A rental firm supplies rehabilitation clinics with walking aids by the month. It needs a wearable walking exoskeleton for adults who can still stand and step a little after a stroke or spinal injury. Hips and knees are powered and the ankles move freely. It must run without a cable to the wall.

Each unit meets many wearers and therapists, and is knocked, dragged and wiped with disinfectant. A helper walks behind and must be able to hold the wearer back, lift them and cut all drive power at once. Joint positions must be set to the next wearer without tools, and thigh and shin padding must change without tools. Wearers keep their own shoes. The firm takes 100 units a year.

| Need | Target or limit |
|---|---|
| Wearer | up to 80 kg, carrying most of their own weight |
| Hip breadth | 260 to 350 mm |
| Hip to knee; knee to ankle | 360 to 440 mm; 350 to 430 mm |
| Hip position, fore and aft; trunk height | 45 mm range; 70 mm range |
| Bow legs and knock knees | 8° either way at thigh and shin |
| Hip travel | 20° back to 90° forward |
| Knee travel; ankle travel | 5° to 100°; 15° either way |
| Help at each hip and knee | 15 N m continuous, 24 N m peak, 170°/s |
| Helper's pull | 300 N back with one hand; 980 N up with both |
| Sideways push at a foot | 50 N |
| Running time | 1 h at 120 W average |
| Mass | 22 kg at most |
| Width, widest setting, legs straight | 620 mm at most, for parallel bars |
| Electrical and mechanical safety | IEC 60601-1 |
| Parts and assembly | €15,000 at most |

# The design

**What the frame has to carry**

The wearer stands on their own legs, so the drives never hold 80 kg in the air. They move the frame's own legs and add a push. I allow 4.9 kg for one frame leg below the hip, centred 0.52 m out. Held straight forward it asks 4.9 × 9.81 × 0.52 = 25 N m. That is a peak, not a continuous duty, because the wearer lifts too.

Two other cases size the leg structure. A 50 N push at the side of a foot acts 972 mm below the hip on the longest leg, which makes 49 N m. A wearer with all their weight on the ball of the foot, 122 mm ahead of the ankle, puts 800 × 0.122 = 98 N m on the ankle's stop.

**A drive thin enough to stand beside a hip**

The width limit makes the drive's thickness precious. Four strain-wave reducers would be compact, but at about €1,000 each they would take over a quarter of the cost. I make one gear train instead and use it at all four joints.

A flat 70 W motor gives 0.128 N m at 4,860 rpm. Two planetary stages of 5:1 and a spur pair of 14 and 85 teeth give 152:1. With 90 % efficiency that is 17.5 N m at 192°/s. The driver's 5 A limit, against 3.2 A rated, gives 27.3 N m at peak.

I consider a third planetary stage in line with the joint. Each of its three pins would carry 27.3 / (3 × 0.01125) = 0.81 kN, or 40 MPa on a bush 4 mm in bore and 5 long. That is too much for oil-filled bronze. With the spur pair last, the slower carrier sees about 4.5 N m and its pins 0.13 kN. The pair also puts the motor 39.6 mm to the side, leaving the joint axis free for two large bearings. Module 0.8 keeps the wheel to 69 mm over its teeth, where module 1 would need about 86 and an even wider cover.

Those bearings are 6904s, 29.5 mm apart. The side push loads each with 50 × 972 / 29.5 = 1.65 kN, of 3.7 kN static. The hip's output arm is 7075, with a neck 50 by 8 mm. Nominal bending there is 46 N m / 533 mm³ = 86 MPa. The stress where the neck rises into its fork is much higher; I estimate 213 MPa against about 225 for a million load cycles, which leaves almost nothing. Arms of steel would add 1.0 kg and take the frame past 20 kg. That is more than I want a therapist to lift off its feet when the legs are set, so the necks must become thicker instead.

A lug on each arm meets a polyurethane buffer 2.5° before the end of travel, and the lid's metal 2.5° after it. The joints can be driven backward and have no brake. This suits someone learning to walk, but a power cut leaves the knees free. A normally closed relay must then short each knee motor's windings, so that the knee sinks slowly. It then resists straightening just as much, so how slowly it moves, what the gears bear and how a leg caught in mid-swing gets down have to be worked out.

Housings are milled 6061, with both bearing seats in one set-up so that the gear centres hold. The wheel, pinion, suns and planets are hobbed from 16MnCr5, case-hardened, and ground where bearings or bushes sit. The ring gear is broached in 42CrMo4.

**Settings that a hurried therapist can trust**

For leg length I compare round tubes with a flat rail in a channel. Tubes need a key to stop the foot turning, while a 35 by 12 mm rail does that by its shape. The 7075 rail keeps 18.9 mm of width beside its window, so the side push gives 42 N m / 446 mm³ = 94 MPa there, and about as much at its cover screws. A spring plunger locks it every 10 mm. At full length 44 mm of rail remains in the thigh's channel.

Bow legs need a tilting joint above each rail. A cam lever presses 4 kN. Friction at 0.15 on two faces would hold 1.2 kN, but the side push brings 43.6 N m / 32 mm = 1.36 kN, and a greasy face holds less, so I don't trust a plain clamp. I cut radial teeth with a 60° angle, in steps of 2.5°. They try to part with 1.36 × tan 30° = 0.79 kN, well under the lever's force.

Behind the pelvis a milled beam carries a flat 64 by 7 mm arm to each side. One dial moves both through racks, keeping the wearer centred, and a knob clamps each arm so that the racks carry no weight. Each hip then slides fore and aft on two chromed steel rods, 16 mm in diameter and 42 apart. A dog point enters one of twelve holes in the upper rod. The backpack rides on a 12 mm post, with 160 mm still in its slider at full height.

**Feet, body and covers**

The ankle pivots on a 12 mm steel pin outside the shoe. A second 12 mm pin, 30 mm above it, runs in an arc slot and stops the joint at 20° each way. The 98 N m puts 3.3 kN on that pin. The foot plate is 6 mm 5052, laser-cut and bent at a 9 mm inside radius. In 5 mm sheet I estimate 176 MPa against a yield of 193, and 1.1 is too little under a person's weight. Bending stress falls with the square of the gauge, so 6 mm brings it to 176 × (5 / 6)² = 122 MPa, for 0.17 kg more on both feet. Insoles of firm polyethylene foam instead of rubber, deeper bores in the drives' output wheels and a dished width dial save 0.16 kg of that. The foam must keep the shoe off the sensors' leads, which have 0.5 mm to spare; that needs a test.

Cuff shells could be carbon laminate. At 100 sets a year I choose 3 mm 6061, laser-cut and rolled, which needs no moulds and takes dents without splintering. The painted covers are sintered in PA12 for the same reason: moulds for them would be spread over very few units. Printing asks for walls of about 2.5 mm and metal inserts at the screws.

The backpack holds a 25.2 V, 6 Ah battery, two boards and a screen facing the helper. The low voltage suits the safety standard. The red button drops two relays in series that feed all four drives, while the logic stays awake. A single one could weld shut and leave the drives live. At each start the power board must close them one at a time, and keep the drives off if it finds a voltage behind an open contact. The wiring doesn't have that check yet. Energy from a braking leg goes into a 6.8 ohm resistor above 31.5 V. Handles of 18 by 2 mm tube are welded to plugs and screwed to the backpack's bent chassis. Motors, bearings, plungers, levers, buckles and battery are bought.

**Cables, building and repair**

One cable runs from the pack to each hip, a second loops behind the hip to the knee driver, and a thin one passes the knee to the foot board. The loops take up joint travel and the thigh cable lies in a bow for the length setting. Split grommets and slotted ports let a cover come off with its cable still connected.

Each drive is closed and greased on the bench, then bolted to its bracket or slider over two dowels, one in a hole and one in a slot. The beam, arms and rods follow, then each leg complete with its foot, the pack, the cables between them, covers and harness. A damaged drive leaves as one unit, which matters to a rental firm.

**Against the brief**

- Wearer of 80 kg: to be tested, because the foot plate's margin of 193 / 122 = 1.6 rests on an estimate. It also leaves out fatigue, which has to be worked out because every step bends the plate.
- Hip breadth: met, 246 to 369 mm between the drives.
- Limb lengths: met, 350 to 450 and 340 to 440 mm. A lower fork at the knee may use up the 10 mm to spare at the shortest shin.
- Hip position and trunk height: met, 55 and 81 mm.
- Leg angle: met, 10° either way.
- Hip travel: the drive runs from 25° back to 115° forward. I expect the upper cuff to reach the waist belt near 94°, so sitting is to be tested on short wearers.
- Knee and ankle travel: the knee is free of its buffers from 2.5° to 112.5°; full straightness presses one. The upper end must come down for the finger gap, but not below 100°. I expect the lower cuff to touch the shin strap near 111°, to be tested at the shortest setting. The ankle meets its target with 20° each way.
- Help: motor and driver give the peak, 27.3 N m, but whether the pinion's 14 teeth last under it has to be calculated. The 17.5 N m continuous rests on the motor's rating, and its heat under a closed cover is to be tested. So is the speed: 192°/s holds at 24 V, and a nearly empty battery gives less. The drive can't hold its own leg straight out continuously.
- Helper's pulls: to be tested on the welded handles, the back post's lock and the harness.
- Side push: missed. The bearings hold. The rail's 94 MPa leaves out the notches at its window and screw holes; its peak must be worked out, and the rail thickened if that is too high. The hip's output arm has only 225 / 213 = 1.06 in hand, and a broken arm can bring the wearer down. The necks at hip and knee must be thicker, by sizes still to be worked out. Only 0.5 mm is free above a neck, so the drive's lid must rise with it. The knee's neck is only 29 mm wide, but the push has less leverage there: 23 N m / 309 mm³ = 74 MPa, against the hip's 86. It meets its fork in a 5 mm radius, because a crack would start from a square corner. The hip has 10 mm there, so the knee's peak stress may be no lower and needs its own estimate.
- Running time: met, 151 Wh / 120 W = 1.26 h, and still 1 h at 80 % capacity.
- Mass: met by the design mass of 19.5 kg; the first unit must be weighed with its cables.
- Width: met, 562 mm over the drive panels, which leaves 58 mm for the higher lids.
- Power cut: met by the button and its two relays, with free joints as the price: the hips with no remedy yet, the knees until their motors are shorted. Until then a wearer can fall when the power goes, and mechanical safety is missed. If free hips let the trunk fold, their motors need the same relays; that is still to be settled. The safety tests must cover a welded contact.
- Tool-free work: met for joint positions and for thigh and shin pads, which hold by hook-and-loop. Moving a cuff fore and aft takes a hexagon key.
- Own shoes, knocks and disinfectant: to be tested. The heel takes a shoe up to 100 mm wide, and the drives have no rubbing seals.
- IEC 60601-1: missed, by the free knees after a power cut, by the lack of a check for a welded relay and by a finger gap; the rest is to be tested. The knee covers close to about 8 mm at full bend, and that gap is my main worry. Cutting back the shank cover alone would only bare its fork, which comes within about 14 mm of the drive. The arm's neck also closes to 12 mm from the drive's lid. The knee must stop sooner after 100°, fork and cover must start lower, and the lid must be cut back beside the neck, until the 25 mm that ISO 13854 gives a finger stay free; how far has to be worked out.
- Cost: not costed. The common drive, printed covers and rolled cuffs serve it, but only quotes for parts and assembly can show whether €15,000 is kept.

The model below still lacks four changes I ask for here: the thicker necks of the output arms, the relays that short the knee motors, the check for a welded relay, and the wider finger gap at the knee. Without any one of them someone could be hurt, so I won't release it before all four are in.

design.py (build123d, millimetres) builds the pieces and their assembly, and ends with product, the parts list, where each made piece names the folder of its shop programs. Its other words: bodies: what moves as one, the first standing still; joins: how the copies of a body hold; joints: a tree, each at 0 in the pose drawn; stops: copies that meet at the end of a range; couples: gears, screws, belts and cables; order: each copy with the way it comes from, and how far; show: about six seconds of the product at work; carries: the load of its use; yearly: how many are made in a year; spec: the ratings, loads, sizes and flows of such a product; drives: what moves each axis; tools: tool points with their payload; balances: it walks, flies, swims or balances; harnesses: wires and cables with their ends, holds and runs, cut to length. Part 1 of 5:

FILE: design.py
"""Gait-training exoskeleton, adult frame: driven hips and knees, passive ankles, and a frame that is set to the wearer."""

import functools
import math
from bisect import bisect
from collections import defaultdict
from dataclasses import dataclass
from itertools import accumulate

from build123d import *


# Leg and drive pieces: origin on the joint's axis, X up the link, Z outward from the drive's inner face, Y forward on the left leg.
# Beam and backpack pieces: X up, Y to the wearer's left, Z rearward from the hip axis.
# Cuffs, feet and harness: X to the wearer's left, Y rearward, Z up.


def pairs(xs, y):
    """A point on each side of the middle at every x."""
    return [(x, s * y) for x in xs for s in (1, -1)]


def polar(r, angles):
    return [(r * math.cos(math.radians(a)), r * math.sin(math.radians(a))) for a in angles]


# ---------------------------------------------------------------- axes, settings and pose
LEFT, RIGHT = 1, -1
SIDES = {LEFT: "left", RIGHT: "right"}
HIP_RANGE, KNEE_RANGE, ANKLE_RANGE, CANT_RANGE = (-25, 115), (0, 115), 20, 10
WIDTH_TRAVEL, DEPTH_TRAVEL, BACK_TRAVEL, LEG_TRAVEL = 61.5, 55, 81, 100
WIDTH_SET, DEPTH_SET, BACK_SET, THIGH_SET, SHANK_SET = 57, 30, 45, 70, 70
HIP_MIN, THIGH_MIN, SHANK_MIN, ANKLE_HEIGHT = 127, 350, 340, 90
BEAM_RISE, PACK_MIN_RISE, HIP_LEAN = 135, 194, 35
HIP_X, THIGH, SHANK, PACK_RISE = HIP_MIN + WIDTH_SET, THIGH_MIN + THIGH_SET, SHANK_MIN + SHANK_SET, PACK_MIN_RISE + BACK_SET
POSE = {LEFT: dict(hip=4, thigh_cant=5, knee=19, shank_cant=-7.5, ankle=3),
        RIGHT: dict(hip=5, thigh_cant=-2.5, knee=3, shank_cant=2.5, ankle=-2)}

# ---------------------------------------------------------------- fits and fasteners
LEAD_IN, SLIDE_PLAY, RUN_PLAY, PRESS, WALL = 0.4, 0.05, 0.04, 0.03, 2.5
CLEAR = {3: 3.4, 4: 4.5, 5: 5.5, 6: 6.6, 8: 9}
COARSE = {3: 3.6, 4: 4.8}  # ISO 273 coarse, for screws that stand far apart in a printed shell
COUNTERBORE = {3: 6.5, 5: 9.5, 6: 11}
CAP_HEAD = {3: 5.5, 4: 7, 5: 8.5, 6: 10, 8: 13}  # ISO 4762
BUTTON_HEAD = {3: 5.7, 4: 7.6, 5: 9.5, 8: 14, 12: 21}  # ISO 7380
SUNK_HEAD = 2.24  # ISO 10642, times the thread
HEX_KEY = {3: 2.5, 4: 3, 5: 4, 6: 5, 8: 6}
DOWEL_D, DOWEL_SLOT = 4, 5.5  # of two dowels between the same pieces, one enters a slot so long
WASHERS = {6: (6.4, 12, 1.6), 12: (13, 24, 2.5)}  # ISO 7089
WIDE_WASHERS = {6: (6.4, 18, 1.6)}  # ISO 7093

# ---------------------------------------------------------------- drive module, the same at hips and knees
DRIVE_R, DRIVE_END, HOUSING_TOP, HOUSING_SKIN = 39, 112, 17.5, 3
SLANT_START, SLANT_RISE = 62, 10
# Gear train, 152:1: two planetary stages in one ring and a spur pair
SPUR_M, PINION_TEETH, WHEEL_TEETH, SPUR_SHIFT, BACKLASH = 0.8, 14, 85, 0.3, 0.05
PLANET_M, SUN_TEETH, PLANET_TEETH, RING_TEETH, PLANET_WIDTH = 0.5, 18, 27, 72, 5
MOTOR_X = SPUR_M * (PINION_TEETH + WHEEL_TEETH) / 2
ORBIT, PLANET_ANGLES = PLANET_M * (SUN_TEETH + PLANET_TEETH) / 2, (0, 120, 240)
STAGE_RATIO, SPUR_RATIO = 1 + RING_TEETH / SUN_TEETH, WHEEL_TEETH / PINION_TEETH
RATIO, EFFICIENCY = STAGE_RATIO ** 2 * SPUR_RATIO, 0.9
# Bearings 6904 and 688: bore, inner ring, outside, width; their k5 journals and N7 seats
OUTPUT_BEARING, PINION_BEARING = (20, 25.5, 37, 9), (8, 10.6, 16, 5)
OUTPUT_JOURNAL, PINION_JOURNAL = (size[0] + 0.005 for size in (OUTPUT_BEARING, PINION_BEARING))
OUTPUT_SEAT, PINION_SEAT = (size[2] - 0.01 for size in (OUTPUT_BEARING, PINION_BEARING))
# Levels of the stack
GEAR_FLOOR, WHEEL_Z, ARM_Z, LID_Z, LID_TAIL, LID_LEDGE, LID_TOP = 8.5, (9, 17), (18.5, 26.5), 18, 24, 27, 38.5
OUTPUT_BEARING_Z, HUB_BOSS = (-1.5, 28), (46, 3)
OUTPUT_SHOULDER = OUTPUT_BEARING_Z[0] + OUTPUT_BEARING[3]
CARRIER_Z, CARRIER_T, CARRIER_D, CARRIER_BORE, END_FLOAT = (32, 42.5), 4, 31, 7, 0.2
PLANET_BORE, PLANET_JOURNAL, PLANET_PIN_D, CARRIER_FLATS, PINION_SHOULDER = 7, 4, 3, 6, 9.6
ANVIL_D = 6  # a hole under each shaft: through one the press backs the pinion, through the other the wheel is pushed out for service
RING_HALF, RING_TOP, RING_PILOT, RING_SPIGOT, MOTOR_Z = 22, 51.5, 40, 1.5, 56.5
NOSE_R, TOWER_HALF, TOWER_END, HUB_PILOT, HUB_TOP, WHEEL_BOSS = 24, 27, 62.5, 23, 38, 53
# Rear and front edge of each arm's neck. The knee's is set forward, so that 12 stay between it and the lid at full flexion; a finger needs 25
ARM_R, ARM_NECK, FINGER_ROOM = 27, {"hip": (-25, 25), "knee": (-7, 22)}, 12
# The knee's wheel is set eight teeth on, which brings its screws clear of the stop lug
HUB_R, HUB_ANGLES, WHEEL_TURN = 20, (45, 135, 225, 315), {"hip": 0, "knee": 8 * 360 / WHEEL_TEETH}
HUB_SCREWS = polar(HUB_R, HUB_ANGLES)
# A lug on the arm swings round the lid's nose, under the cover. It meets a buffer so many degrees before each end of the range,
# and the lid's own metal under that buffer, square to the link, as many after it
OVERRUN, STOP_LUG, STOP_CORNER, BUFFER_Z, BUFFER_BACK = 2.5, (24.5, 35), 2.2, (29, 39), 9.5
BUFFER_KEY = (14, 5.6, 4)  # x, diameter and neck of the knob that keeps it in its pocket
ARM_TURNS = {"hip": (HIP_LEAN - HIP_RANGE[1], HIP_LEAN - HIP_RANGE[0]), "knee": KNEE_RANGE}
RING_SCREWS = pairs((-18, 18), 18)
LID_SCREWS, LID_DOWELS, SCREW_SEAT = pairs((44,), 32.5), pairs((55,), 32.5), 13
TAIL_SCREWS, TAIL_DOWELS, POD_SCREWS = pairs((76, 102), 23), pairs((89,), 23), pairs((67, 94), 33.5)
HOUSING_CLIPS = pairs((56,), 14)
DOWEL_FLOOR = LID_TAIL + 5.5  # the tail's dowels end in blind holes, out of reach of the driver's pins
# Flat 70 W motor: pilot 16, shaft 4, ordered short and with a flat, three M3 on a circle of 22
MOTOR_D, MOTOR_LENGTH, MOTOR_FLANGE, MOTOR_PILOT, MOTOR_SHAFT, MOTOR_FLAT = 43, 27, 8, 16, 4, 1.5
MOTOR_SCREWS, MOTOR_TAB, MOTOR_TIP = polar(11, (60, 180, 300)), 24, CARRIER_Z[1] + CARRIER_T + END_FLOAT - MOTOR_Z
# Its rated N m, amps and rpm, and the amps at which the driver limits it
MOTOR_TORQUE, MOTOR_AMPS, MOTOR_RPM, PEAK_AMPS = 0.128, 3.2, 4860, 5
MAGNET_D, MAGNET_T, HOLDER_D, HOLDER_L = 6, 2.5, 13, 5.5
# Boards: x from, x to, half width; their screws
BOARD_T, BOARD_R, BOARD_HOLE, BOARD_LIFT, BOARD_BOSS = 1.6, 3, 3.2, 4, 6.5
DRIVER_BOARD, DRIVER_SCREWS = (64, 124, 27), pairs((68, 108), 13)
ENCODER_BOARD, ENCODER_SCREWS, ENCODER_BOSS, ENCODER_Z = (-14, 12, 25), pairs((5,), 21), 5.5, 40
FOOT_BOARD, FOOT_BOARD_SCREWS = (24, 78, 17), [(28, 0), (74, 0)]
POWER_BOARD, POWER_SCREWS = (40, 140, 50), pairs((45, 135), 45)
CONTROL_BOARD, CONTROL_SCREWS = (175, 245, 45), pairs((180, 240), 40)
STANDOFF = 10
# The battery's volts, and the nets on each kind of plug from pin 1 on
VOLTS = 25.2
BUS_PINS, PHASE_PINS = ("VM", "GND", "VL", "CANH", "CANL"), ("U", "V", "W")
MOTOR_SENSOR_PINS = ("+5V", "GND", "HALL1", "HALL2", "HALL3", "ENC_A", "ENC_B")
ENCODER_PINS = ("+3V3", "GND", "SCK", "MISO", "MOSI", "ENC_CS")
FOOT_PINS, SOLE_PINS = ("+5V", "GND", "CANH", "CANL"), ("+3V3", "HEEL", "+3V3", "TOE")
LINK_PINS = ("+5V", "GND", "CANH", "CANL", "ENABLE", "BATTERY_SENSE", "STOP_SENSE", "BRAKE_SENSE")
SCREEN_PINS = ("+5V", "GND", "SCREEN_RX", "SCREEN_TX")

# ---------------------------------------------------------------- rails, cant pivots and sliders
RAIL_HALF, RAIL_T, RAIL_END, RAIL_NOSE = 17.5, 12, -284, 8
RAIL_Z = LID_TAIL + RAIL_T / 2
LEVER_X, CANT_BOLT, EAR, FORK_START = -68, 6, 8, -54
FORK_FILLET = {"hip": 10, "knee": 5}  # where the fork rises from the arm's neck
# Under the knee, fork and rail lie so much lower: folded, they keep about 14 from the drive, where a finger needs 25
FORK_DROP = {"hip": 0, "knee": 12}
SHANK_LINK = SHANK_MIN - FORK_DROP["knee"]
# The link swings on two shoulder screws so far below the lever, whose bolt ends the range in the ears' slots
CANT_R, PIVOT_D, PIVOT_L, PIVOT_THREAD = 32, 8, 10, (6, 11)
CANT_X, FORK_HALF, FORK_FLOOR, FORK_TOP = LEVER_X - CANT_R, RAIL_HALF + EAR, LEVER_X + RAIL_NOSE + 1, 2 * RAIL_Z - ARM_Z[0]
PIVOT_SEAT = FORK_HALF + 2 * SLIDE_PLAY - PIVOT_L
# Radial teeth on the front ear and on the shoe under the lever: degrees of pitch and flank, pitch plane over the ear
ROSETTE_PITCH, ROSETTE_FLANKS, ROSETTE_RISE, ROSETTE_CREST = 2.5, 60, 0.85, 0.35
EAR_GROOVES, SHOE_GROOVES, SHOE_HALF, SHOE_T, CAM_R, CAM_LIFT, CAM_SWING = 21, 14, 7, 4, 8, 1.5, 90
SLIDER_HALF, SLIDER_TOP, SLIDER_START, KEEPER_T = 28.5, 40, 64, 6
# Along the slide, from the upper joint of a link that is pushed together
SLIDE_MOUTH, SLIDE_LOCK, SLIDE_STOP = -140, -155, -170
SLIDE_SCREWS, LOWER_CUFF_X = {THIGH_MIN: (-146, -228), SHANK_LINK: (-146, -216)}, -196
LOCK_PITCH, LOCK_PIN, LOCK_DEPTH, LOCK_THREAD, LOCK_PULL = 10, 4, 5, 6, 6
COVER_SCREWS, RAIL_CLIP, CUFF_X, CUFF_PITCH = pairs((-109,), 11), (-82, 8), -124, 20
ANKLE_COVER_SCREWS, LUG_R = pairs((40,), 23), 18

# ---------------------------------------------------------------- covers
POD_HALF, POD_BASE, POD_RIM, POD_TOP, POD_NOSE = 40, 24, 27.5, 92, 80
SEAM = {THIGH_MIN: 128, SHANK_LINK: 80}  # where the sleeve starts, above knee and ankle
# Rows: x, half width, top, fullness
POD_ROWS = [(40, POD_HALF, POD_TOP, 3), (60, POD_HALF, POD_TOP, 3), (84, POD_HALF, 91, 3)]
KNEE_ROWS = (*POD_ROWS, (106, POD_HALF, 89, 4.5), (SEAM[THIGH_MIN], POD_HALF, 87, 8))
HIP_ROWS = (*POD_ROWS, (106, POD_HALF, 86, 3), (128, 37, 71, 3), (139, 31, 58, 3), (150, 20, 40, 3))
PANEL, PANEL_T, PANEL_RING = (-18, 76, 18), 1.2, (17, 25)
WINDOW_X, WINDOW_Z, WINDOW = {"hip": 40, "knee": 44}, 39, (32, 8)
COVER_HALF, COVER_RIM, COVER_TOP, COVER_START, COVER_SHOULDER, COVER_EDGE = 39, 37, 87, {THIGH_MIN: -50, SHANK_LINK: -44}, 20, 9
SLEEVE_LENGTH, SLEEVE_LIP, SLEEVE_WALL, SLEEVE_GAP, SLEEVE_SCREW_X = 108, 2.5, 2, 0.5, 17
ANKLE_COVER_END, GLIDE_RISE, GLIDE = -27, 32, (28, 9)
HIP_HOOD, HIP_HOOD_Z, HIP_BUTTON = (84, 172, -127.5, -26), (0, 22, 52), (134, -54)
CONDUIT_D, LOOM_D, GROMMET_WALL, GROMMET_L = 13, 6, 2, 9
HIP_INLET, HIP_OUTLET, THIGH_INLET = (82, -116, 34), (6, -42, 52), (-92, -41, 64)

# ---------------------------------------------------------------- ankle and foot
STIRRUP_Z, STIRRUP_HEAD, STIRRUP_HALF, STIRRUP_FOOT = (5, 23), (41, 28, 24), 39, 5
ANKLE_PIN, ANKLE_SEAT, ANKLE_TAP, BUSH_D, BUSH_FLANGE, BUSH_L = 12, 12, (5, 11), 14, 20, 8.5
BUSH_FLANGE_T, ANKLE_END_PLAY = 0.95, 0.3  # the stirrup with both flanges turns freely between the pin's head and the slider
# The stop pin stands in the slider and runs in an arc slot of the stirrup. The wearer's 98 N m put 3.3 kN on it: 140 MPa in pin and seat
ANKLE_STOP_R, STOP_D, STOP_L, STOP_SEAT, STOP_SLOT = 30, 12, 26, 14, 12.5
SOLE_T, PLATE_T, INSOLE_T, INSOLE_INSET, TREAD_T, FOOT_HALF, HEEL = 3, 6, 3, 3, 1.5, 58, 82
ARCH, TOE, TOE_HALF = -88, -140, 30  # the plate narrows to a tongue under the ball of the foot
FLANGE, FLANGE_TOP, FLANGE_BEND = (-100, 52), 56, 1.5 * PLATE_T
# From this y the flanges fall to this height beside the ball of the foot; the radii in which their ends meet the sole
FLANGE_NOSE, TOE_ROOT, HEEL_ROOT = (-58, 35), 8, 5
ARCH_WINDOW, ARCH_WINDOW_R = (-56, 0), 18  # saves weight between the sensors' tails
FLANGE_SCREWS, HEEL_RIVETS = pairs((27, 42), 30), [(44, 26), (44, 44)]
INSTEP_LEAN, INSTEP_ROOT, INSTEP_RIVETS = 24, (-40, 28.5), (10, 23)
# Under heel and ball: each sensor's y and the turn of its tail; the window by which their leads leave the sole: y from, y to, top
FORCE_SENSORS, SENSOR_TAIL, WIRE_WINDOW = {"heel": (48, -70), "toe": (-122, 76)}, 62, (-26, -12, 18)
WIRE_FORK = (FOOT_HALF - FLANGE_BEND - 1, sum(WIRE_WINDOW[:2]) / 2)
STIRRUP_RECESS, STIRRUP_CLIPS, LUG_CLIPS = 12, pairs((-45,), 8), pairs((8,), 8)  # for the sensors' leads

# ---------------------------------------------------------------- pelvic frame
BEAM_HALF, BEAM_HIGH, BEAM_WALL, BEAM_Z, BEAM_KEEPER_T = 116, 42, 8, (202, 207.5, 222), 3
# Each side hangs on a flat arm, whose edges run in acetal liners at the beam's mouth
SIDE_ARM_HALF, SIDE_ARM_Z, LINER_X, LINER_Y, LINER_Z, LINER_R = 32, (208, 215), (20, BEAM_HIGH - BEAM_WALL), (62, 112), 206, 4
# A rack on each arm and one pinion set the width
RACK_M, DIAL_TEETH, RACK_Y, RACK_RELIEF, RACK_SCREWS, WIDTH_STOP = 0.8, 18, (-100, 170), 0.3, [(14, 70), (14, 160)], (-11, 100)
RACK_PITCH_LINE, RACK_Z = RACK_M * DIAL_TEETH / 2, (SIDE_ARM_Z[1], BEAM_Z[2] - 0.2)
DIAL_Y, DIAL_D, DIAL_Z, DIAL_SHAFT, DIAL_COLLAR = -31.5 * math.pi * RACK_M, 68, (257, 266, 284), 8, 10
WALL_LINES = (BEAM_WALL / 2 - BEAM_HIGH, BEAM_HIGH - BEAM_WALL / 2)
POST_SCREWS, BEAM_SCREWS, BEAM_COVER_SCREWS = pairs((-14, 14), 24), [p for y in (64, 90, 111) for p in pairs(WALL_LINES, y)], pairs(WALL_LINES, 77)
WIDTH_KNOB_Y, WIDTH_KNOB_Z, DEPTH_KNOB_Y, KNOB_THREAD, KNOB_STEM, KNOB_TIP = 104, sum(SIDE_ARM_Z) / 2, -118, 6, 24, (4, 3)
BEAM_COVER, BEAM_COVER_Z, BEAM_SLOTS = (46, 183), (208.5, 240, 255), [(-14, -6, 68, 136), (-14, -6, -66, -26)]
BLOCK_Y, BLOCK_Z, BLOCK_HIGH, BLOCK_SCREWS, CORNER_FRONT = (176, 206), (188, 208), 34, [(-7.5, 182), (7.5, 182), (0, 197)], 158
# The hip bracket's boss runs on two hollow rods in four steel-backed flanged bushes, and slides into the corner cover.
ROD_D, ROD_BORE, ROD_PITCH, ROD_Z, ROD_PILOT, ROD_BOSS = 16, 10, 42, 8, 6, (-158, -100)
ROD_BUSH = (18, 12, 24, 1)  # outside, length, flange and its thickness
ROD_TIP, ROD_SEATS = BLOCK_Z[0] - DEPTH_TRAVEL - (ROD_BOSS[1] - ROD_BOSS[0]), [(s * ROD_PITCH / 2, HIP_X + ROD_Z) for s in (-1, 1)]
# The depth knob's dog point is screwed home in one of a row of holes in the upper rod
DEPTH_PITCH, DOG_D, DOG_L, DOG_DEPTH, DOG_LIFT = 5, 3.5, 4, 3.3, 4
BRACKET_TOP, BRACKET_BACK, BRACKET_BOSS, BRACKET_BOSS_Z, KNOB_LUG = 33, -128, (102, 135, 168), (-5, 21), (174, 6)
# The post ends in two prongs beside the battery, so that 160 of it stay in the slider at full height
POST_HALF, POST_X, POST_Z, POST_FORK = 45, (-85, 250), (190, 202), (186, 37)
BACK_SLIDER, BACK_SLIDER_Z, BACK_STOP_X, BACK_PITCH = (-50, 120, 56), 185, 25, 9
BACK_LOCK_X, BACK_LOCK_Z, BACK_LOCK_SLEEVE = 100, sum(POST_Z) / 2, 40  # its knob stands on the pack's side, clear of the gap over the beam
BACK_SLIDER_SCREWS = pairs((20, 112), 50.5)
LUMBAR, LUMBAR_Z, LUMBAR_SCREWS = (-85, 30, 65), 143, pairs((-66, 0), 37)
WAIST_T, BELT_PLATE, BELT_PLATE_T, BELT_SPIGOT = 8, (-78, 12, 50), 4, 10  # the plate holds the waist belt to the frame

# ---------------------------------------------------------------- backpack
PACK_HIGH, PACK_HALF, PACK_R, PACK_Z = 296, 95, 30, (158, 213, 254)
CHASSIS_T, CHASSIS_BEND, CHASSIS_HALF, CHASSIS_X, CHASSIS_FLANGE, CHASSIS_FRONT = 5, 7.5, 88, (8, 284), (18, 206), 170
PACK_SCREWS, TRAY_SCREWS, HATCH_SCREW = pairs((22, 272), 66), pairs((203, 262), 45), (45, 196)
BATTERY, BATTERY_Z, HATCH_HALF = (135, 267, 36), 164, 53
SCREEN, SCREEN_SCREWS, SCREEN_Z = (72, 228, 45), pairs((62, 238), 48), 245
STOP_BUTTON_Y, POWER_SWITCH_Y, BUTTON_Z, BUTTON_HOLE = -48, 40, 226, 16.2
PACK_OUTLET, TIE_X, TIE_SLOTS = (72, 96, 225), 216, (50, 59, 68)
PACK_VENT, PACK_SEAM, SIDE_SCREWS = (256, 261, 76), (10, 12, 72), [(120, 220), (228, 220)]
# The charging socket in the left side, and the brake resistor over the bottom vents
CHARGE_SOCKET, CHARGE_THREAD, RESISTOR_X, RESISTOR_LUGS, RESISTOR_TAG = (140, PACK_HALF, 224), 8, 24, [(-10.7, 19.85), (10.7, -19.85)], 35
# A thermal cut-out in the resistor's lead is screwed into the chassis at the resistor's end: place, stud, height
CUT_OUT, CUT_OUT_STUD, CUT_OUT_HIGH = (33, 32), (4, 4.5), 8
HANDLE_D, HANDLE_WALL, HANDLE_BEND, HANDLE_ROOTS, HANDLE_Z = 18, 2, 40, (180, 38), 183
HANDLE_SPAN, HANDLE_BACK, GRIP_ENDS, GRIP_D, GRIP_L = 152, 298, (178, 10), 34, 76
COLLAR_D, COLLAR_T, HANDLE_NOTCH = 24, 4, 11.5  # the collar that each end of a handle stands on
HANDLE_FOOT = CHASSIS_HALF + COLLAR_T
HANDLE_PATH = [(HANDLE_ROOTS[0], HANDLE_FOOT, HANDLE_Z), (HANDLE_ROOTS[0], HANDLE_SPAN, HANDLE_Z), (GRIP_ENDS[0], HANDLE_SPAN, HANDLE_BACK),
               (GRIP_ENDS[1], HANDLE_SPAN, HANDLE_BACK), (HANDLE_ROOTS[1], HANDLE_SPAN, HANDLE_Z), (HANDLE_ROOTS[1], HANDLE_FOOT, HANDLE_Z)]

# ---------------------------------------------------------------- cuffs and harness
PAD_T, SHELL_T, WEBBING_T, STRAP_HALF, BELT_HALF, PAD_MARGIN = 6, 3, 1.5, 19, 25, 4
# A cuff is two half rounds with a flat between. Radius; degrees from outward through rearward to the buckle; height of the bracket; set-back from the link
CUFFS, CUFF_FLAT = {"upper": (81, -72, 2, 20), "lower": (73, -62, 0, 4), "shin": (56, -58, -14, 10)}, 24
# Rows: degrees, lower edge, upper edge
CUFF_ROWS = {"upper": [(-98, -33, 24), (-14, -29, 50), (14, -29, 50), (100, -33, 26)],
             "lower": [(-86, -29, 29), (-14, -33, 33), (14, -33, 33), (102, -29, 29)],
             "shin": [(-166, -30, 52), (-135, -74, 52), (-95, -80, 52), (-55, -74, 48), (-16, -32, 34), (52, -32, 28)]}
# The bracket slides 10 each way on its two screws; the shell's four screws lie so far behind its middle
CUFF_BRACKET_T, CUFF_GRIP, CUFF_TRAVEL, CUFF_OFFSET, SHELL_SCREWS, KEY_SLOT = 11, 5, 10, 12, pairs((-10, 10), 7), 6
# Webbing turns round a bar and lies back on itself; a buckle's bar lies so far before its rivets
BAR_D, RING_PITCH, BUCKLE_REACH, BUCKLE_LUG = 3, 12, 24, 3
BAR_RISE, TAIL_RISE, TAIL_BEND = WEBBING_T + BAR_D / 2, 2 * WEBBING_T + 0.1, 2
BUCKLE_RIVETS, STRAP_RIVETS, RIVET_HOLE, STRAP_WASHER = (-15, 15), (-9, 9), 4.2, (4.3, 12, 1)
PANEL_Y, PANEL_SPIGOT, PANEL_WASHER, BACK_PAD_T, VEST_PAD_T = 155, 9, (4.3, 20, 1), 10, 4
WAIST_RISE, CHEST_RISE, SHOULDER_RISE = 117, 300, 564


# ================================================================ sketches and features
def course(corners, closed=False):
    """Straights and bends through corners (x, y) or (x, y, radius); each is (start, heading, length, turn)."""
    points, spans, ends = [Vector(c[0], c[1]) for c in corners], [], []
    for k, (corner, point) in enumerate(zip(corners, points)):
        if len(corner) == 2:
            ends.append((point, point, 0, 0))
            continue
        come, go = (point - points[k - 1]).normalized(), (points[(k + 1) % len(points)] - point).normalized()
        turn = math.atan2(come.cross(go).Z, come.dot(go))
        back = corner[2] * math.tan(abs(turn) / 2)
        ends.append((point - come * back, point + go * back, corner[2] * abs(turn), turn))
    for k in range(len(points) - (not closed)):
        after = (k + 1) % len(points)
        heading = math.atan2(points[after].Y - points[k].Y, points[after].X - points[k].X)
        spans += [(ends[k][1], heading, (ends[after][0] - ends[k][1]).length, 0), (ends[after][0], heading, *ends[after][2:])]
    return [span for span in spans if span[2] > 1e-6]


def along(span, s):
    """Point and heading at s along a straight or bend."""
    start, heading, length, turn = span
    turned_by = turn * s / length
    chord = 2 * length / turn * math.sin(turned_by / 2) if turn else s
    return start + Vector(math.cos(heading + turned_by / 2), math.sin(heading + turned_by / 2)) * chord, heading + turned_by


def length_of(spans):
    return sum(span[2] for span in spans)


def edge_of(span):
    start, middle, end = (along(span, f * span[2])[0] for f in (0, 0.5, 1))
    return Edge.make_three_point_arc(start, middle, end) if span[3] else Edge.make_line(start, end)


def outline(corners):
    """A closed sketch through corners (x, y) or (x, y, radius)."""
    with BuildSketch() as sketch:
        with BuildLine():
            add([edge_of(span) for span in course(corners, closed=True)])
        make_face()
    return sketch.sketch


def box(x0, x1, y0, y1, r=0):
    """The corners of a rectangle, rounded by r."""
    return [(x, y, r) if r else (x, y) for x, y in ((x0, y0), (x1, y0), (x1, y1), (x0, y1))]


def both_sides(half):
    """Corners on the +Y side, with their mirror images."""
    return [*half, *((c[0], -c[1], *c[2:]) for c in reversed(half))]


def rect(x0, x1, half, r=0):
    return outline(box(x0, x1, -half, half, r))


def oblong(x, length, width, y=0):
    return outline(box(x - length / 2, x + length / 2, y - width / 2, y + width / 2, width / 2))


def arc_slot(radius, middle, reach, width):
    with BuildSketch() as sketch:
        with BuildLine(mode=Mode.PRIVATE) as path:
            CenterArc((0, 0), radius, middle - reach, 2 * reach)
        SlotArc(path.edges()[0], width)
    return sketch.sketch


def stop_arc(radius, swing, pin, width):
    """The slot in which a pin swings so far to each side of +X."""
    return arc_slot(radius, 0, swing - math.degrees((width - pin) / 2 / radius), width)


def sector(inner, outer, first, last):
    """Part of a ring, between two angles."""
    with BuildSketch() as sketch:
        with BuildLine():
            arcs = [CenterArc((0, 0), r, first, last - first) for r in (inner, outer)]
            for end in (0, 1):
                Line(*(arc @ end for arc in arcs))
        make_face()
    return sketch.sketch


def tooth_flanks(module, teeth, shift=0.0, thinner=BACKLASH, tip=1.0, root=1.25):
    """Radius and half angle at the root, foot, middle and tip of a 20 degree involute tooth."""
    pressure, pitch = math.radians(20), module * teeth / 2
    base, low, high = pitch * math.cos(pressure), pitch + (shift - root) * module, pitch + (shift + tip) * module
    half = (module * (math.pi / 2 + 2 * shift * math.tan(pressure)) - thinner) / 2 / pitch + math.tan(pressure) - pressure
    foot = max(base, low)
    rolls = [(r, math.acos(min(base / r, 1))) for r in (low, foot, (foot + high) / 2, high)]
    return [(r, math.degrees(half - math.tan(a) + a)) for r, a in rolls]


def gear(module, teeth, **form):
    """A spur gear's outline, with a tooth on +X."""
    flank, pitch = tooth_flanks(module, teeth, **form), 360 / teeth
    rise, fall = ([polar(r, [s * a])[0] for r, a in flank] for s in (-1, 1))
    with BuildLine() as tooth:
        for root, foot, middle, tip in (rise, fall):
            if root != foot:
                Line(root, foot)
            ThreePointArc(foot, middle, tip)
        Line(rise[-1], fall[-1])
        Line(fall[0], polar(flank[0][0], [pitch - flank[0][1]])[0])
    return Face(Wire([edge.rotate(Axis.Z, k * pitch) for k in range(teeth) for edge in tooth.edges()]))


def tip_d(module, teeth, shift=0.0):
    return module * (teeth + 2 + 2 * shift)


def stepped(z, steps, bore=0, edge=LEAD_IN):
    """Half section (r, z) of a round piece that starts at z, in steps (diameter, up to z), with its ends chamfered."""
    side = []
    for d, end in steps:
        side += [(d / 2, z), (d / 2, end)]
        z = end
    (r0, z0), (r1, z1), r = side[0], side[-1], bore / 2
    inside = [(r + edge, z1), (r, z1 - edge), (r, z0 + edge), (r + edge, z0)] if bore else [(0, z1), (0, z0)]
    return [(r0 - edge, z0), (r0, z0 + edge), *side[1:-1], (r1, z1 - edge), (r1 - edge, z1), *inside]


def pad(sketch, z0, z1, on=Plane.XY, mode=Mode.ADD):
    extrude(on.offset(z0) * sketch, z1 - z0, dir=on.z_dir, mode=mode)


def pocket(sketch, z0, z1, on=Plane.XY):
    pad(sketch, z0, z1, on, Mode.SUBTRACT)


def turned(profile, points=((0, 0),), on=Plane.XY, mode=Mode.ADD):
    """A half section (r, z), revolved at each of the points."""
    with BuildPart() as one:
        revolve(Plane.XZ * outline(profile), Axis.Z)
    add([on.location * Pos(*point) * one.part for point in points], mode=mode)


def bosses(points, d, z0, z1, on=Plane.XY, mode=Mode.ADD):
    turned(box(0, d / 2, z0, z1), points, on, mode)


def holes(points, d, z0, z1, on=Plane.XY):
    bosses(points, d, z0, z1, on, Mode.SUBTRACT)


def seats(points, d, mouth, floor, on=Plane.XY, lead=LEAD_IN):
    """Bores with a 45 degree lead-in at the mouth."""
    turned([(0, mouth), (d / 2 + lead, mouth), (d / 2, mouth + math.copysign(lead, floor - mouth)), (d / 2, floor), (0, floor)], points, on, Mode.SUBTRACT)


def dowel_seats(points, mouth, floor):
    """A slot for the first dowel and a hole for the second. The slot points at the hole: its flanks clock the piece, and its length takes up the dowels' distance."""
    slot, hole = points
    on = Plane(slot, Vector(hole) - Vector(slot), (0, 0, 1))
    pocket(oblong(0, DOWEL_SLOT, DOWEL_D), mouth, floor, on)
    extrude(on.offset(mouth) * oblong(0, DOWEL_SLOT + 2 * LEAD_IN, DOWEL_D + 2 * LEAD_IN), LEAD_IN, taper=45, mode=Mode.SUBTRACT)
    seats([hole], DOWEL_D, mouth, floor)


def countersinks(points, thread, mouth, floor, on=Plane.XY):
    seats(points, CLEAR[thread], mouth, floor, on, (SUNK_HEAD * thread - CLEAR[thread]) / 2)


AXIS, MOTOR_AXIS = [(0, 0)], [(MOTOR_X, 0)]


def blend(rows, x):
    """The columns of the rows at x, on curves that pass through them and never overshoot."""
    rates = [[(v - u) / (b[0] - a[0]) for u, v in zip(a[1:], b[1:])] for a, b in zip(rows, rows[1:])]
    slopes = [rates[0], *([2 * p * q / (p + q) if p * q > 0 else 0 for p, q in zip(a, b)] for a, b in zip(rates, rates[1:])), rates[-1]]
    k = min(max(bisect([row[0] for row in rows], x) - 1, 0), len(rows) - 2)
    h = rows[k + 1][0] - rows[k][0]
    t = (x - rows[k][0]) / h
    return [(1 + 2 * t) * (1 - t) ** 2 * a + t * (1 - t) ** 2 * h * p + t * t * (3 - 2 * t) * b + t * t * (t - 1) * h * q
            for a, b, p, q in zip(rows[k][1:], rows[k + 1][1:], slopes[k], slopes[k + 1])]


def arch(x, half, top, fullness, base):
    """A drive cover's section across X; fullness 2 is half an ellipse, 8 nearly square."""
    turns = [k * math.pi / 400 for k in range(401)]
    fine = [Vector(x, half * math.copysign(abs(math.cos(t)) ** (2 / fullness), math.cos(t)), base + (top - base) * round(math.sin(t), 9) ** (2 / fullness)) for t in turns]
    run = [0, *accumulate((b - a).length for a, b in zip(fine, fine[1:]))]
    spots = [(bisect(run, s := run[-1] * k / 16) - 1, s) for k in range(1, 16)]
    points = [fine[0], *(fine[i] + (fine[i + 1] - fine[i]) * ((s - run[i]) / (run[i + 1] - run[i])) for i, s in spots), fine[-1]]
    crown = Edge.make_spline(points, [Vector(0, 0, s * run[-1] / 16) for s in (1, -1)], parameters=list(range(17)), scale=False)
    return Face(Wire([crown, Edge.make_line(fine[-1], fine[0])]))


@functools.cache
def pod(rows, inset=0.0):
    """The body of a drive cover, round about the joint's axis, with its skin moved in by the inset."""
    r, nose, high, (crown, _, _, fullness), end = POD_HALF - inset, POD_NOSE - inset, POD_TOP - POD_BASE - inset, rows[0], rows[-1][0]
    stations = [(-x, half) for x, half in polar(r, (6, 16, 28, 42, 57, 73, 90))] + [(crown / 3, r), (crown * 2 / 3, r)]
    sizes = [(x, half, POD_BASE + high * math.sqrt(1 - ((crown - x) / nose) ** 2), fullness) for x, half in stations]
    for x in range(crown, end + 1, 11):
        half, top, full = blend(rows, x)
        slope = blend(rows, x + 0.5)[1] - blend(rows, x - 0.5)[1]
        sizes.append((x + inset * (x == end), half - inset, top - inset * math.hypot(1, slope), full))
    with BuildPart() as body:
        loft([arch(*size, POD_BASE - inset / 10) for size in sizes])
    return body.part


def hood(base, crown, levels, inset=0.0):
    """A cover's body: upright from the rim to the shoulder, then rounding in from the base's corners to the crown's. With an inset, the room inside."""
    rim, shoulder, top = levels
    up, middle = math.copysign(1, top - rim), [sum(c[i] for c in base) / len(base) for i in (0, 1)]
    sections = []
    for c, s in polar(1, (0, 14, 28, 42, 56, 70, 84)):
        corners = [[b + (a - b) * c for a, b in zip(low, high)] for low, high in zip(base, crown)]
        corners = [(x - math.copysign(inset, low[0] - middle[0]), y - math.copysign(inset, low[1] - middle[1]), r - inset) for (x, y, r), low in zip(corners, base)]
        sections.append(Pos(Z=shoulder + (top - up * inset - shoulder) * s / math.sin(math.radians(84))) * outline(corners))
    with BuildPart() as body:
        loft(sections)
        extrude(body.faces().sort_by(Axis.Z)[0 if up > 0 else -1], abs(shoulder - rim) + inset, dir=(0, 0, -up))
    return body.part


def oval(radius):
    """A course round a limb, from the middle of its outer flat."""
    deep = radius + CUFF_FLAT / 2
    return course([(radius, 0), (radius, deep, radius), (-radius, deep, radius), (-radius, -deep, radius), (radius, -deep, radius), (radius, 0)])


def stretch(spans, first, last, offset=0.0):
    """A course from first to last, so far outside it; it runs backward if last comes before first."""
    way, start, part = 1 if last > first else -1, -length_of(spans), []
    for span in spans * 2:
        a, b = max(start, min(first, last)), min(start + span[2], max(first, last))
        if b - a > 1e-6:
            (point, heading), turn = along(span, (a if way > 0 else b) - start), span[3] * (b - a) / span[2]
            part.append((point + Vector(math.sin(heading), -math.cos(heading)) * offset, heading + math.pi * (way < 0), b - a + turn * offset, way * turn))
        start += span[2]
    return part[::way]


def loop_turns(straight):
    """Lengths and turns of webbing that runs straight on to a bar, round it, and back down onto itself."""
    rise, apart = TAIL_RISE + TAIL_BEND - BAR_RISE, BAR_RISE + TAIL_BEND
    slope = math.sqrt(straight ** 2 + rise ** 2 - apart ** 2)
    dip = math.atan2(apart, slope) - math.atan2(rise, straight)
    return [(straight, 0), (BAR_RISE * (math.pi + dip), -math.pi - dip), (slope, 0), (TAIL_BEND * dip, dip)]


def carried_on(spans, turns):
    for length, turn in turns:
        spans = [*spans, (*along(spans[-1], spans[-1][2]), length, turn)]
    return spans


@dataclass
class Band:
    """Sheet that is cut flat and laid along a course, so far outside it. Rows: distance along the course, lower edge, upper edge."""

    spans: list
    offset: float
    thickness: float
    rows: list
    corner: float = 0
    holes: tuple = ()  # along, across, diameter
    slots: tuple = ()  # from, to, across, width

    def plane(self, s, v=0.0, layer=1.0):
        """Tangent to the band at s: X along it, Z outward; layer 0 is its inner face, 1 its outer."""
        starts = [0, *accumulate(span[2] for span in self.spans)]
        s = s if 0 <= s <= starts[-1] + 1e-6 else s % starts[-1]
        k = min(bisect(starts, s), len(self.spans)) - 1
        point, heading = along(self.spans[k], s - starts[k])
        out = Vector(math.sin(heading), -math.cos(heading))
        return Plane(point + out * (self.offset + layer * self.thickness) + Vector(0, 0, v), (math.cos(heading), math.sin(heading), 0), out)

    def edges(self):
        """Rows at close steps, with the corners rounded."""
        first, last, r = self.rows[0][0], self.rows[-1][0], self.corner
        count = max(round((last - first - 2 * r) / 6), 4)
        ends = [(r - c, r - s) for c, s in polar(r, (0, 18, 36, 54, 72))] if r else []
        steps = [*((first + d, cut) for d, cut in ends), *((first + r + (last - first - 2 * r) * k / count, 0) for k in range(count + 1)), *((last - d, cut) for d, cut in ends[::-1])]
        return [(s, blend(self.rows, s)[0] + cut, blend(self.rows, s)[1] - cut) for s, cut in steps]

    def run(self):
        """How far each of those rows lies along the longer edge."""
        rows = self.edges()
        return [0, *accumulate(max(math.dist((a[0], a[i]), (b[0], b[i])) for i in (1, 2)) for a, b in zip(rows, rows[1:]))]


def lay(band):
    """Adds a band: ruled between its four long edges."""
    rows, run = band.edges(), band.run()
    lines = [[band.plane(row[0], row[edge], layer).origin for row in rows] for edge, layer in ((1, 0), (1, 1), (2, 1), (2, 0))]
    rails = [Edge.make_spline(line, parameters=run) for line in lines]
    faces = [Face.make_surface_from_curves(rails[k - 1], rails[k]) for k in range(4)] + [Face(Wire.make_polygon([line[k] for line in lines])) for k in (0, -1)]
    add(Solid(Shell(faces)).fix())


def lay_folded(band):
    """Adds a band with tight folds, ruled straight by straight and bend by bend."""
    marks, faces = [0, *accumulate(span[2] for span in band.spans)], []
    corners = lambda s: [band.plane(s, blend(band.rows, s)[edge], layer).origin for edge, layer in ((0, 0), (0, 1), (1, 1), (1, 0))]
    for first, last in zip(marks, marks[1:]):
        rails = [Edge.make_spline(line, parameters=list(range(13))) for line in zip(*(corners(first + (last - first) * k / 12) for k in range(13)))]
        faces += [Face.make_surface_from_curves(rails[k - 1], rails[k]) for k in range(4)]
    add(Solid(Shell(faces + [Face(Wire.make_polygon(corners(s))) for s in (0, marks[-1])])).fix())


def lay_strip(band, mode=Mode.ADD):
    """Adds a band with straight edges."""
    (first, low, high), (last, _, _) = band.rows
    with BuildSketch() as section:
        with BuildLine():
            add([edge_of(span) for layer in (0, band.thickness) for span in stretch(band.spans, first, last, band.offset + layer)])
            for s in (first, last):
                Line(*(band.plane(s, 0, layer).origin for layer in (0, 1)))
        make_face()
    pad(section.sketch, low, high, mode=mode)


def webbing(spans, first, last, offset, half, loop, first_loop=None, rivets=()):
    """A strap that is turned back round a bar at its last end, or at both. A loop: the straight up to the bar, and the tail that lies back on the strap."""
    over = offset + TAIL_RISE
    run = carried_on(stretch(spans, first, last, offset), loop_turns(loop[0])) + stretch(spans, last, last - loop[1], over)
    if first_loop:
        run = carried_on(stretch(spans, first + first_loop[1], first, over), loop_turns(first_loop[0])[::-1]) + run
    rivet_holes = [(length_of(stretch(spans, first, s, offset)), v, RIVET_HOLE) for s, v in rivets]
    return Band(run, 0, WEBBING_T, [(0, -half, half), (length_of(run), -half, half)], holes=rivet_holes)


def mirrored(left, about=Plane.XZ):
    """The right-hand piece to a left-hand one."""
    with BuildPart() as right:
        mirror(left, about)
    return right.part


def conduit_port(bundle, x, z, face, rim, on=Plane.XZ, slot=LOOM_D + 1):
    """A boss for a split grommet, with its face so far along the plane's normal. By the slot to the rim the cover comes off a plugged loom"""
    inner, bore = face - GROMMET_L, bundle + 2 * GROMMET_WALL
    bosses([(x, z)], bore + 5, inner, face, on)
    seats([(x, z)], bore, face, inner, on)
    holes([(x, z)], bore + 3, inner - 3, inner, on)
    pocket(outline(box(x - slot / 2, x + slot / 2, rim - 1, z)), inner - 3, face + 1, on)


def pod_fittings(rows, joint):
    """What both drive covers have: room for the stop lug, screw bosses, the panel's recess and the window."""
    room = 1.2
    turned([(0, POD_BASE), (STOP_LUG[1] + room, POD_BASE), (STOP_LUG[1] + room, BUFFER_Z[1] + room, room), (0, BUFFER_Z[1] + room)], mode=Mode.SUBTRACT)
    for x, y in POD_SCREWS:
        pad(outline(box(x - 4, x + 4, *sorted((y - math.copysign(4, y), y + math.copysign(5.5, y))), 2)), LID_TAIL, LID_TAIL + 10)
    holes(POD_SCREWS, 4, LID_TAIL, LID_TAIL + 7)
    with BuildPart() as recess:
        pad(rect(*PANEL, PANEL[2]), POD_RIM + 10, POD_TOP + 5)
        add(pod(rows, PANEL_T), mode=Mode.SUBTRACT)
    add(recess.part, mode=Mode.SUBTRACT)
    pocket(oblong(WINDOW_X[joint], *WINDOW, WINDOW_Z), -POD_HALF - 1, -POD_HALF + 6, Plane.XZ)


@functools.cache
def make_knee_cover_left():
    end = KNEE_ROWS[-1][0]
    with BuildPart() as cover:
        add(pod(KNEE_ROWS))
        add(pod(KNEE_ROWS, WALL), mode=Mode.SUBTRACT)
        # The rim rises to the sleeve's
        pocket(outline([(-50, 0), (end + 5, 0), (end + 5, COVER_RIM), (end - 8, COVER_RIM, 20), (end - 28, POD_RIM, 20), (-50, POD_RIM)]), -50, 50, Plane.XZ)
        pod_fittings(KNEE_ROWS, "knee")
    return cover.part


@functools.cache
def make_knee_cover_right():
    return mirrored(make_knee_cover_left())


def hip_hood(inset=0.0):
    """The flat upper part of the hip cover, over the depth slide."""
    low, high, back, front = HIP_HOOD
    with BuildPart() as body:
        add(hood(box(low, high, back - 40, front, 14), box(low + 5, high - 36, back - 40, front - 12, 10), HIP_HOOD_Z, inset))
        split(bisect_by=Plane.XZ.offset(-back - inset), keep=Keep.BOTTOM)
    return Rot(Z=HIP_LEAN) * body.part


@functools.cache
def make_hip_cover_left():
    level = Plane(Rot(Z=HIP_LEAN))
    upward = Plane(level.location * Plane.YZ.location)
    downward = Plane(upward.origin, -upward.x_dir, -upward.z_dir)
    low, step, high = BRACKET_BOSS
    with BuildPart() as cover:
        add([pod(HIP_ROWS), hip_hood()])
        add(pod(HIP_ROWS, WALL), mode=Mode.SUBTRACT)
        add(hip_hood(WALL), mode=Mode.SUBTRACT)
        pocket(rect(-50, DRIVE_END + 14, POD_HALF + 1), -5, POD_RIM)
        # Openings for the rod boss and the lug of the depth knob
        pocket(outline([(low - 0.5, -5), (high + 0.5, -5), (high + 0.5, BRACKET_BOSS_Z[1] + 0.5), (step + 0.5, BRACKET_BOSS_Z[1] + 0.5), (step + 0.5, BRACKET_TOP + 0.5), (low - 0.5, BRACKET_TOP + 0.5)]),
               120, 130, Plane(level.location * Plane.XZ.location))
        pocket(outline(box(BRACKET_BACK - 5, DEPTH_KNOB_Y + KNOB_LUG[1] + 2, -10, BRACKET_BOSS_Z[1] + 0.5)), high, high + 10, upward)
        holes([HIP_BUTTON], 10, 40, 70, level)
        holes([HIP_BUTTON], 18.4, HIP_HOOD_Z[2] - 0.8, 70, level)
        pod_fittings(HIP_ROWS, "hip")
        conduit_port(LOOM_D, HIP_OUTLET[0], HIP_OUTLET[2], -HIP_OUTLET[1], POD_RIM)
        conduit_port(CONDUIT_D, -HIP_INLET[1], HIP_INLET[2], -HIP_INLET[0], HIP_HOOD_Z[0], downward)
    return cover.part


@functools.cache
def make_hip_cover_right():
    return mirrored(make_hip_cover_left())


@functools.cache
def make_hip_cap():
    """The round cap on the flat of the hip cover."""
    with BuildPart() as cap:
        turned([(0, -4), (4.4, -4), (4.8, -3), (4.8, 0), (9, 0), (9, 3, 2), (0, 3)])
    return cap.part


@functools.cache
def make_drive_panel():
    with BuildPart() as panel:
        pad(rect(PANEL[0] + 0.3, PANEL[1] - 0.3, PANEL[2] - 0.3, PANEL[2] - 0.3), POD_RIM + 10, POD_TOP + 5)
        add(pod(KNEE_ROWS, -0.3), mode=Mode.INTERSECT)
        add(pod(KNEE_ROWS, PANEL_T - 0.1), mode=Mode.SUBTRACT)
    return panel.part


@functools.cache
def make_panel_ring():
    """Marks the joint's axis, by which the leg is fitted."""
    with BuildPart() as ring:
        turned(box(PANEL_RING[0] / 2, PANEL_RING[1] / 2, POD_RIM + 10, POD_TOP + 5))
        add(pod(KNEE_ROWS, -0.4 - PANEL_T), mode=Mode.INTERSECT)
        add(pod(KNEE_ROWS, -0.4), mode=Mode.SUBTRACT)
    return ring.part


@functools.cache
def make_light_window():
    with BuildPart() as window:
        pad(oblong(0, WINDOW[0] - 0.2, WINDOW[1] - 0.2), -4, 0)
        fillet(window.edges().group_by(Axis.Z)[-1], 0.8)
    return window.part


def leg_shell(nose, tail, inset=0.0):
    """The body of a leg cover: round at the nose, cut square at the tail."""
    way, top = math.copysign(1, tail - nose), COVER_HALF - COVER_EDGE
    base = both_sides([(nose, COVER_HALF, COVER_HALF), (tail + way * 40, COVER_HALF, 10)])
    crown = both_sides([(nose + way * COVER_SHOULDER, top, top), (tail + way * 35, top, 10)])
    with BuildPart() as body:
        add(hood(base, crown, (COVER_RIM, COVER_TOP - COVER_SHOULDER, COVER_TOP), inset))
        split(bisect_by=Plane.YZ.offset(tail), keep=Keep.BOTTOM if way > 0 else Keep.TOP)
    return body.part


def side_seams(x0, x1, half):
    """The seam along each side of a leg cover or sleeve."""
    with Locations([(x, y, COVER_TOP - COVER_SHOULDER - 2) for x, y in pairs(((x0 + x1) / 2,), half)]):
        Box(x1 - x0, 0.8, 0.8, mode=Mode.SUBTRACT)

def upper_cover(link):
    """The cover of a rail; the sleeve slides in it."""
    tail = SEAM[link] - link + SLEEVE_LIP + 0.5
    add(leg_shell(COVER_START[link], tail))
    add(leg_shell(COVER_START[link], tail - 1, WALL), mode=Mode.SUBTRACT)
    bosses(COVER_SCREWS, 9, RAIL_Z + RAIL_T / 2 - SLIDE_PLAY, COVER_TOP - 1)
    holes(COVER_SCREWS, 4, RAIL_Z, COVER_RIM + 7)
    # Room for the cant pivot, the step at which the ticks are read, and the glide's slot
    pocket(outline([(0, 0), (LEVER_X - 14, 0), (LEVER_X - 14, COVER_RIM), (LEVER_X + 2, FORK_TOP + 8.5, 20), (0, FORK_TOP + 8.5)]), -50, 50, Plane.XZ)
    pocket(outline(box(tail - 10, tail + 14, 0, COVER_RIM + 20, 3)), -50, 50, Plane.XZ)
    pocket(oblong(SEAM[link] - link + GLIDE_RISE, *GLIDE), COVER_TOP - 5, COVER_TOP + 1)
    side_seams(tail - 1, COVER_START[link] - COVER_HALF - 14, COVER_HALF)


@functools.cache
def make_thigh_cover_left():
    with BuildPart() as cover:
        upper_cover(THIGH_MIN)
        conduit_port(LOOM_D, THIGH_INLET[0], THIGH_INLET[2], -THIGH_INLET[1], COVER_RIM)
    return cover.part


@functools.cache
def make_thigh_cover_right():
    return mirrored(make_thigh_cover_left())


@functools.cache
def make_shank_cover():
    with BuildPart() as cover:
        upper_cover(SHANK_LINK)
    return cover.part


@functools.cache
def make_glide():
    with BuildPart() as glide:
        pad(oblong(0, GLIDE[0] - 0.2, GLIDE[1] - 0.2), -WALL - 0.4, 0)
        pad(rect(-GLIDE[0] / 2 - 1, GLIDE[0] / 2 + 1, GLIDE[1] / 2 + 1, 2), 0, 1)
    return glide.part


@functools.cache
def make_sleeve():
    """Origin at the seam with the knee or ankle cover."""
    screws, inset = pairs((SLEEVE_SCREW_X,), TAIL_SCREWS[0][1]), WALL + SLEEVE_GAP
    with BuildPart() as sleeve:
        add([leg_shell(-80, SLEEVE_LENGTH, inset), leg_shell(-90, SLEEVE_LIP)])
        add(leg_shell(-80, SLEEVE_LENGTH + 1, inset + SLEEVE_WALL), mode=Mode.SUBTRACT)
        pad(rect(0, SLEEVE_LENGTH + 5, 50), COVER_RIM, COVER_TOP + 5, mode=Mode.INTERSECT)
        for x, y in screws:
            pad(outline(box(x - 8, x + 8, *sorted((y - math.copysign(4.5, y), math.copysign(COVER_HALF - inset - 1, y))), 1)), SLIDER_TOP, SLIDER_TOP + 9)
        holes(screws, 4, SLIDER_TOP, SLIDER_TOP + 9)
        # Ticks at the pitch of the lock holes
        with Locations([(x, y, COVER_RIM + 16) for x, y in pairs(range(17, SLEEVE_LENGTH - 4, LOCK_PITCH), COVER_HALF - inset)]):
            Box(1.2, 1, 7, mode=Mode.SUBTRACT)
        side_seams(SLEEVE_LIP + 1, SLEEVE_LENGTH + 1, COVER_HALF - inset)
        # The glide's track
        pocket(rect(GLIDE_RISE - GLIDE[0] / 2, SLEEVE_LENGTH + 10, GLIDE[1] / 2, GLIDE[1] / 2), COVER_TOP - inset - 0.4, COVER_TOP)
    return sleeve.part


@functools.cache
def make_ankle_cover():
    seam = SEAM[SHANK_LINK]
    with BuildPart() as cover:
        add(leg_shell(ANKLE_COVER_END, seam))
        add(leg_shell(ANKLE_COVER_END, seam + 1, WALL), mode=Mode.SUBTRACT)
        bosses(ANKLE_COVER_SCREWS, 9, SLIDER_TOP, COVER_TOP - 1)
        holes(ANKLE_COVER_SCREWS, 4, SLIDER_TOP, SLIDER_TOP + 7)
    return cover.part


def rounded_shell(x0, x1, half, r, levels, inset=0.0):
    edge = abs(levels[2] - levels[1])
    return hood(box(x0, x1, -half, half, r), box(x0 + edge, x1 - edge, edge - half, half - edge, r - edge), levels, inset)


@functools.cache
def make_beam_cover():
    high, half = BEAM_COVER
    keeper = BEAM_Z[2] + BEAM_KEEPER_T
    base = both_sides([(-high, half - 60, 100), (12 - high, half, 24), (high - 12, half, 24), (high, half - 60, 100)])
    crown = both_sides([(10 - high, half - 64, 100), (21 - high, half - 20, 15), (high - 21, half - 20, 15), (high - 10, half - 64, 100)])
    with BuildPart() as cover:
        add(hood(base, crown, BEAM_COVER_Z))
        add(hood(base, crown, BEAM_COVER_Z, WALL), mode=Mode.SUBTRACT)
        for x, y in BEAM_COVER_SCREWS:
            pad(outline(box(*sorted((x - math.copysign(5, x), math.copysign(high - 1, x))), y - 5, y + 5, 1)), keeper, BEAM_COVER_Z[1])
        holes(BEAM_COVER_SCREWS, 5, keeper, keeper + 9)
        holes([(0, DIAL_Y)], DIAL_SHAFT + 2, keeper, BEAM_COVER_Z[2] + 1)
        for slot in BEAM_SLOTS:
            pocket(outline(box(*slot, 4)), BEAM_COVER_Z[1], BEAM_COVER_Z[2] + 1)
        # Ways out for the side arms and the clamp knobs
        pocket(outline(box(-SIDE_ARM_HALF - 1, SIDE_ARM_HALF + 1, BEAM_Z[0], BEAM_Z[2] + 1, 1)), -half - 1, half + 1, Plane.XZ)
        for s in SIDES:
            pocket(outline(box(s * WIDTH_KNOB_Y - 4, s * WIDTH_KNOB_Y + 4, BEAM_Z[0], WIDTH_KNOB_Z + 4, 4)), BEAM_HIGH, high + 1, Plane.YZ)
    return cover.part


@functools.cache
def make_corner_cover():
    """Wraps the outer end of a corner block, and the rods before it."""
    with BuildPart() as cover:
        pad(outline(box(-BLOCK_HIGH - 3, BLOCK_HIGH + 3, BLOCK_Y[0] - 10, BLOCK_Y[1] + 5, 8)), CORNER_FRONT + 0.5, BLOCK_Z[1] - 0.5)
        fillet(cover.edges().group_by(Axis.Z)[0] + cover.edges().group_by(Axis.Z)[-1], 1)
        pocket(outline(box(-BLOCK_HIGH - 0.1, BLOCK_HIGH + 0.1, 0, BLOCK_Y[1], 3)), CORNER_FRONT, BLOCK_Z[1])
        split(bisect_by=Plane.XZ.offset(-BLOCK_Y[0] - 4), keep=Keep.BOTTOM)
    return cover.part


@functools.cache
def make_dial():
    hub, rim, top = DIAL_Z
    with BuildPart() as dial:
        turned([(0, hub), (12, hub), (12, rim, 2), (DIAL_D / 2, rim, 2), (DIAL_D / 2, top, 4), (0, top)])
        holes(polar(DIAL_D / 2 + 3, range(0, 360, 20)), 9, hub, top)
        # A dish saves weight, wide enough to be wiped with a finger
        turned(box(9, 27, top - 12, top + 5, 4), mode=Mode.SUBTRACT)
        seats(AXIS, DIAL_SHAFT + 0.3, hub, top - 6)
        holes([(0, hub + 5)], 3.3, -13, 13, Plane.XZ)
    return dial.part


@functools.cache
def make_lumbar_support():
    levels = (POST_Z[0] + SLIDE_PLAY, LUMBAR_Z + 8, LUMBAR_Z)
    with BuildPart() as support:
        add(rounded_shell(*LUMBAR, 18, levels))
        add(rounded_shell(*LUMBAR, 18, levels, 3), mode=Mode.SUBTRACT)
        bosses(LUMBAR_SCREWS, 12, LUMBAR_Z + 1, levels[0])
        # Spigots pass through the waist belt; the back slider dips into the notch
        bosses(LUMBAR_SCREWS, BELT_SPIGOT, LUMBAR_Z - WAIST_T, LUMBAR_Z + 1)
        holes(LUMBAR_SCREWS, CLEAR[5], LUMBAR_Z - WAIST_T, levels[0])
        pocket(rect(PACK_MIN_RISE - BEAM_RISE + BACK_SLIDER[0] - 1, LUMBAR[1] + 1, BACK_SLIDER[2] + 1), BACK_SLIDER_Z - 1, POST_Z[1])
    return support.part


def pack_shell(levels):
    add(rounded_shell(0, PACK_HIGH, PACK_HALF, PACK_R, levels))
    add(rounded_shell(0, PACK_HIGH, PACK_HALF, PACK_R, levels, WALL), mode=Mode.SUBTRACT)


FRONT_LEVELS, REAR_LEVELS = (PACK_Z[1], PACK_Z[0] + 12, PACK_Z[0]), (PACK_Z[1], PACK_Z[2] - 16, PACK_Z[2])
CHASSIS_Z = (POST_Z[1], POST_Z[1] + CHASSIS_T)
# Where the handles and the back lock pass the shell: x, z, half width, side
PACK_NOTCHES = [*((x, HANDLE_Z, HANDLE_NOTCH, s) for x in HANDLE_ROOTS for s in SIDES), (BACK_LOCK_X, BACK_LOCK_Z, 4.5, RIGHT)]


def on_side(x, half, side, inner, outer):
    """The section of a tab on one side of the pack."""
    return outline(box(x - half, x + half, *sorted((side * inner, side * outer))))
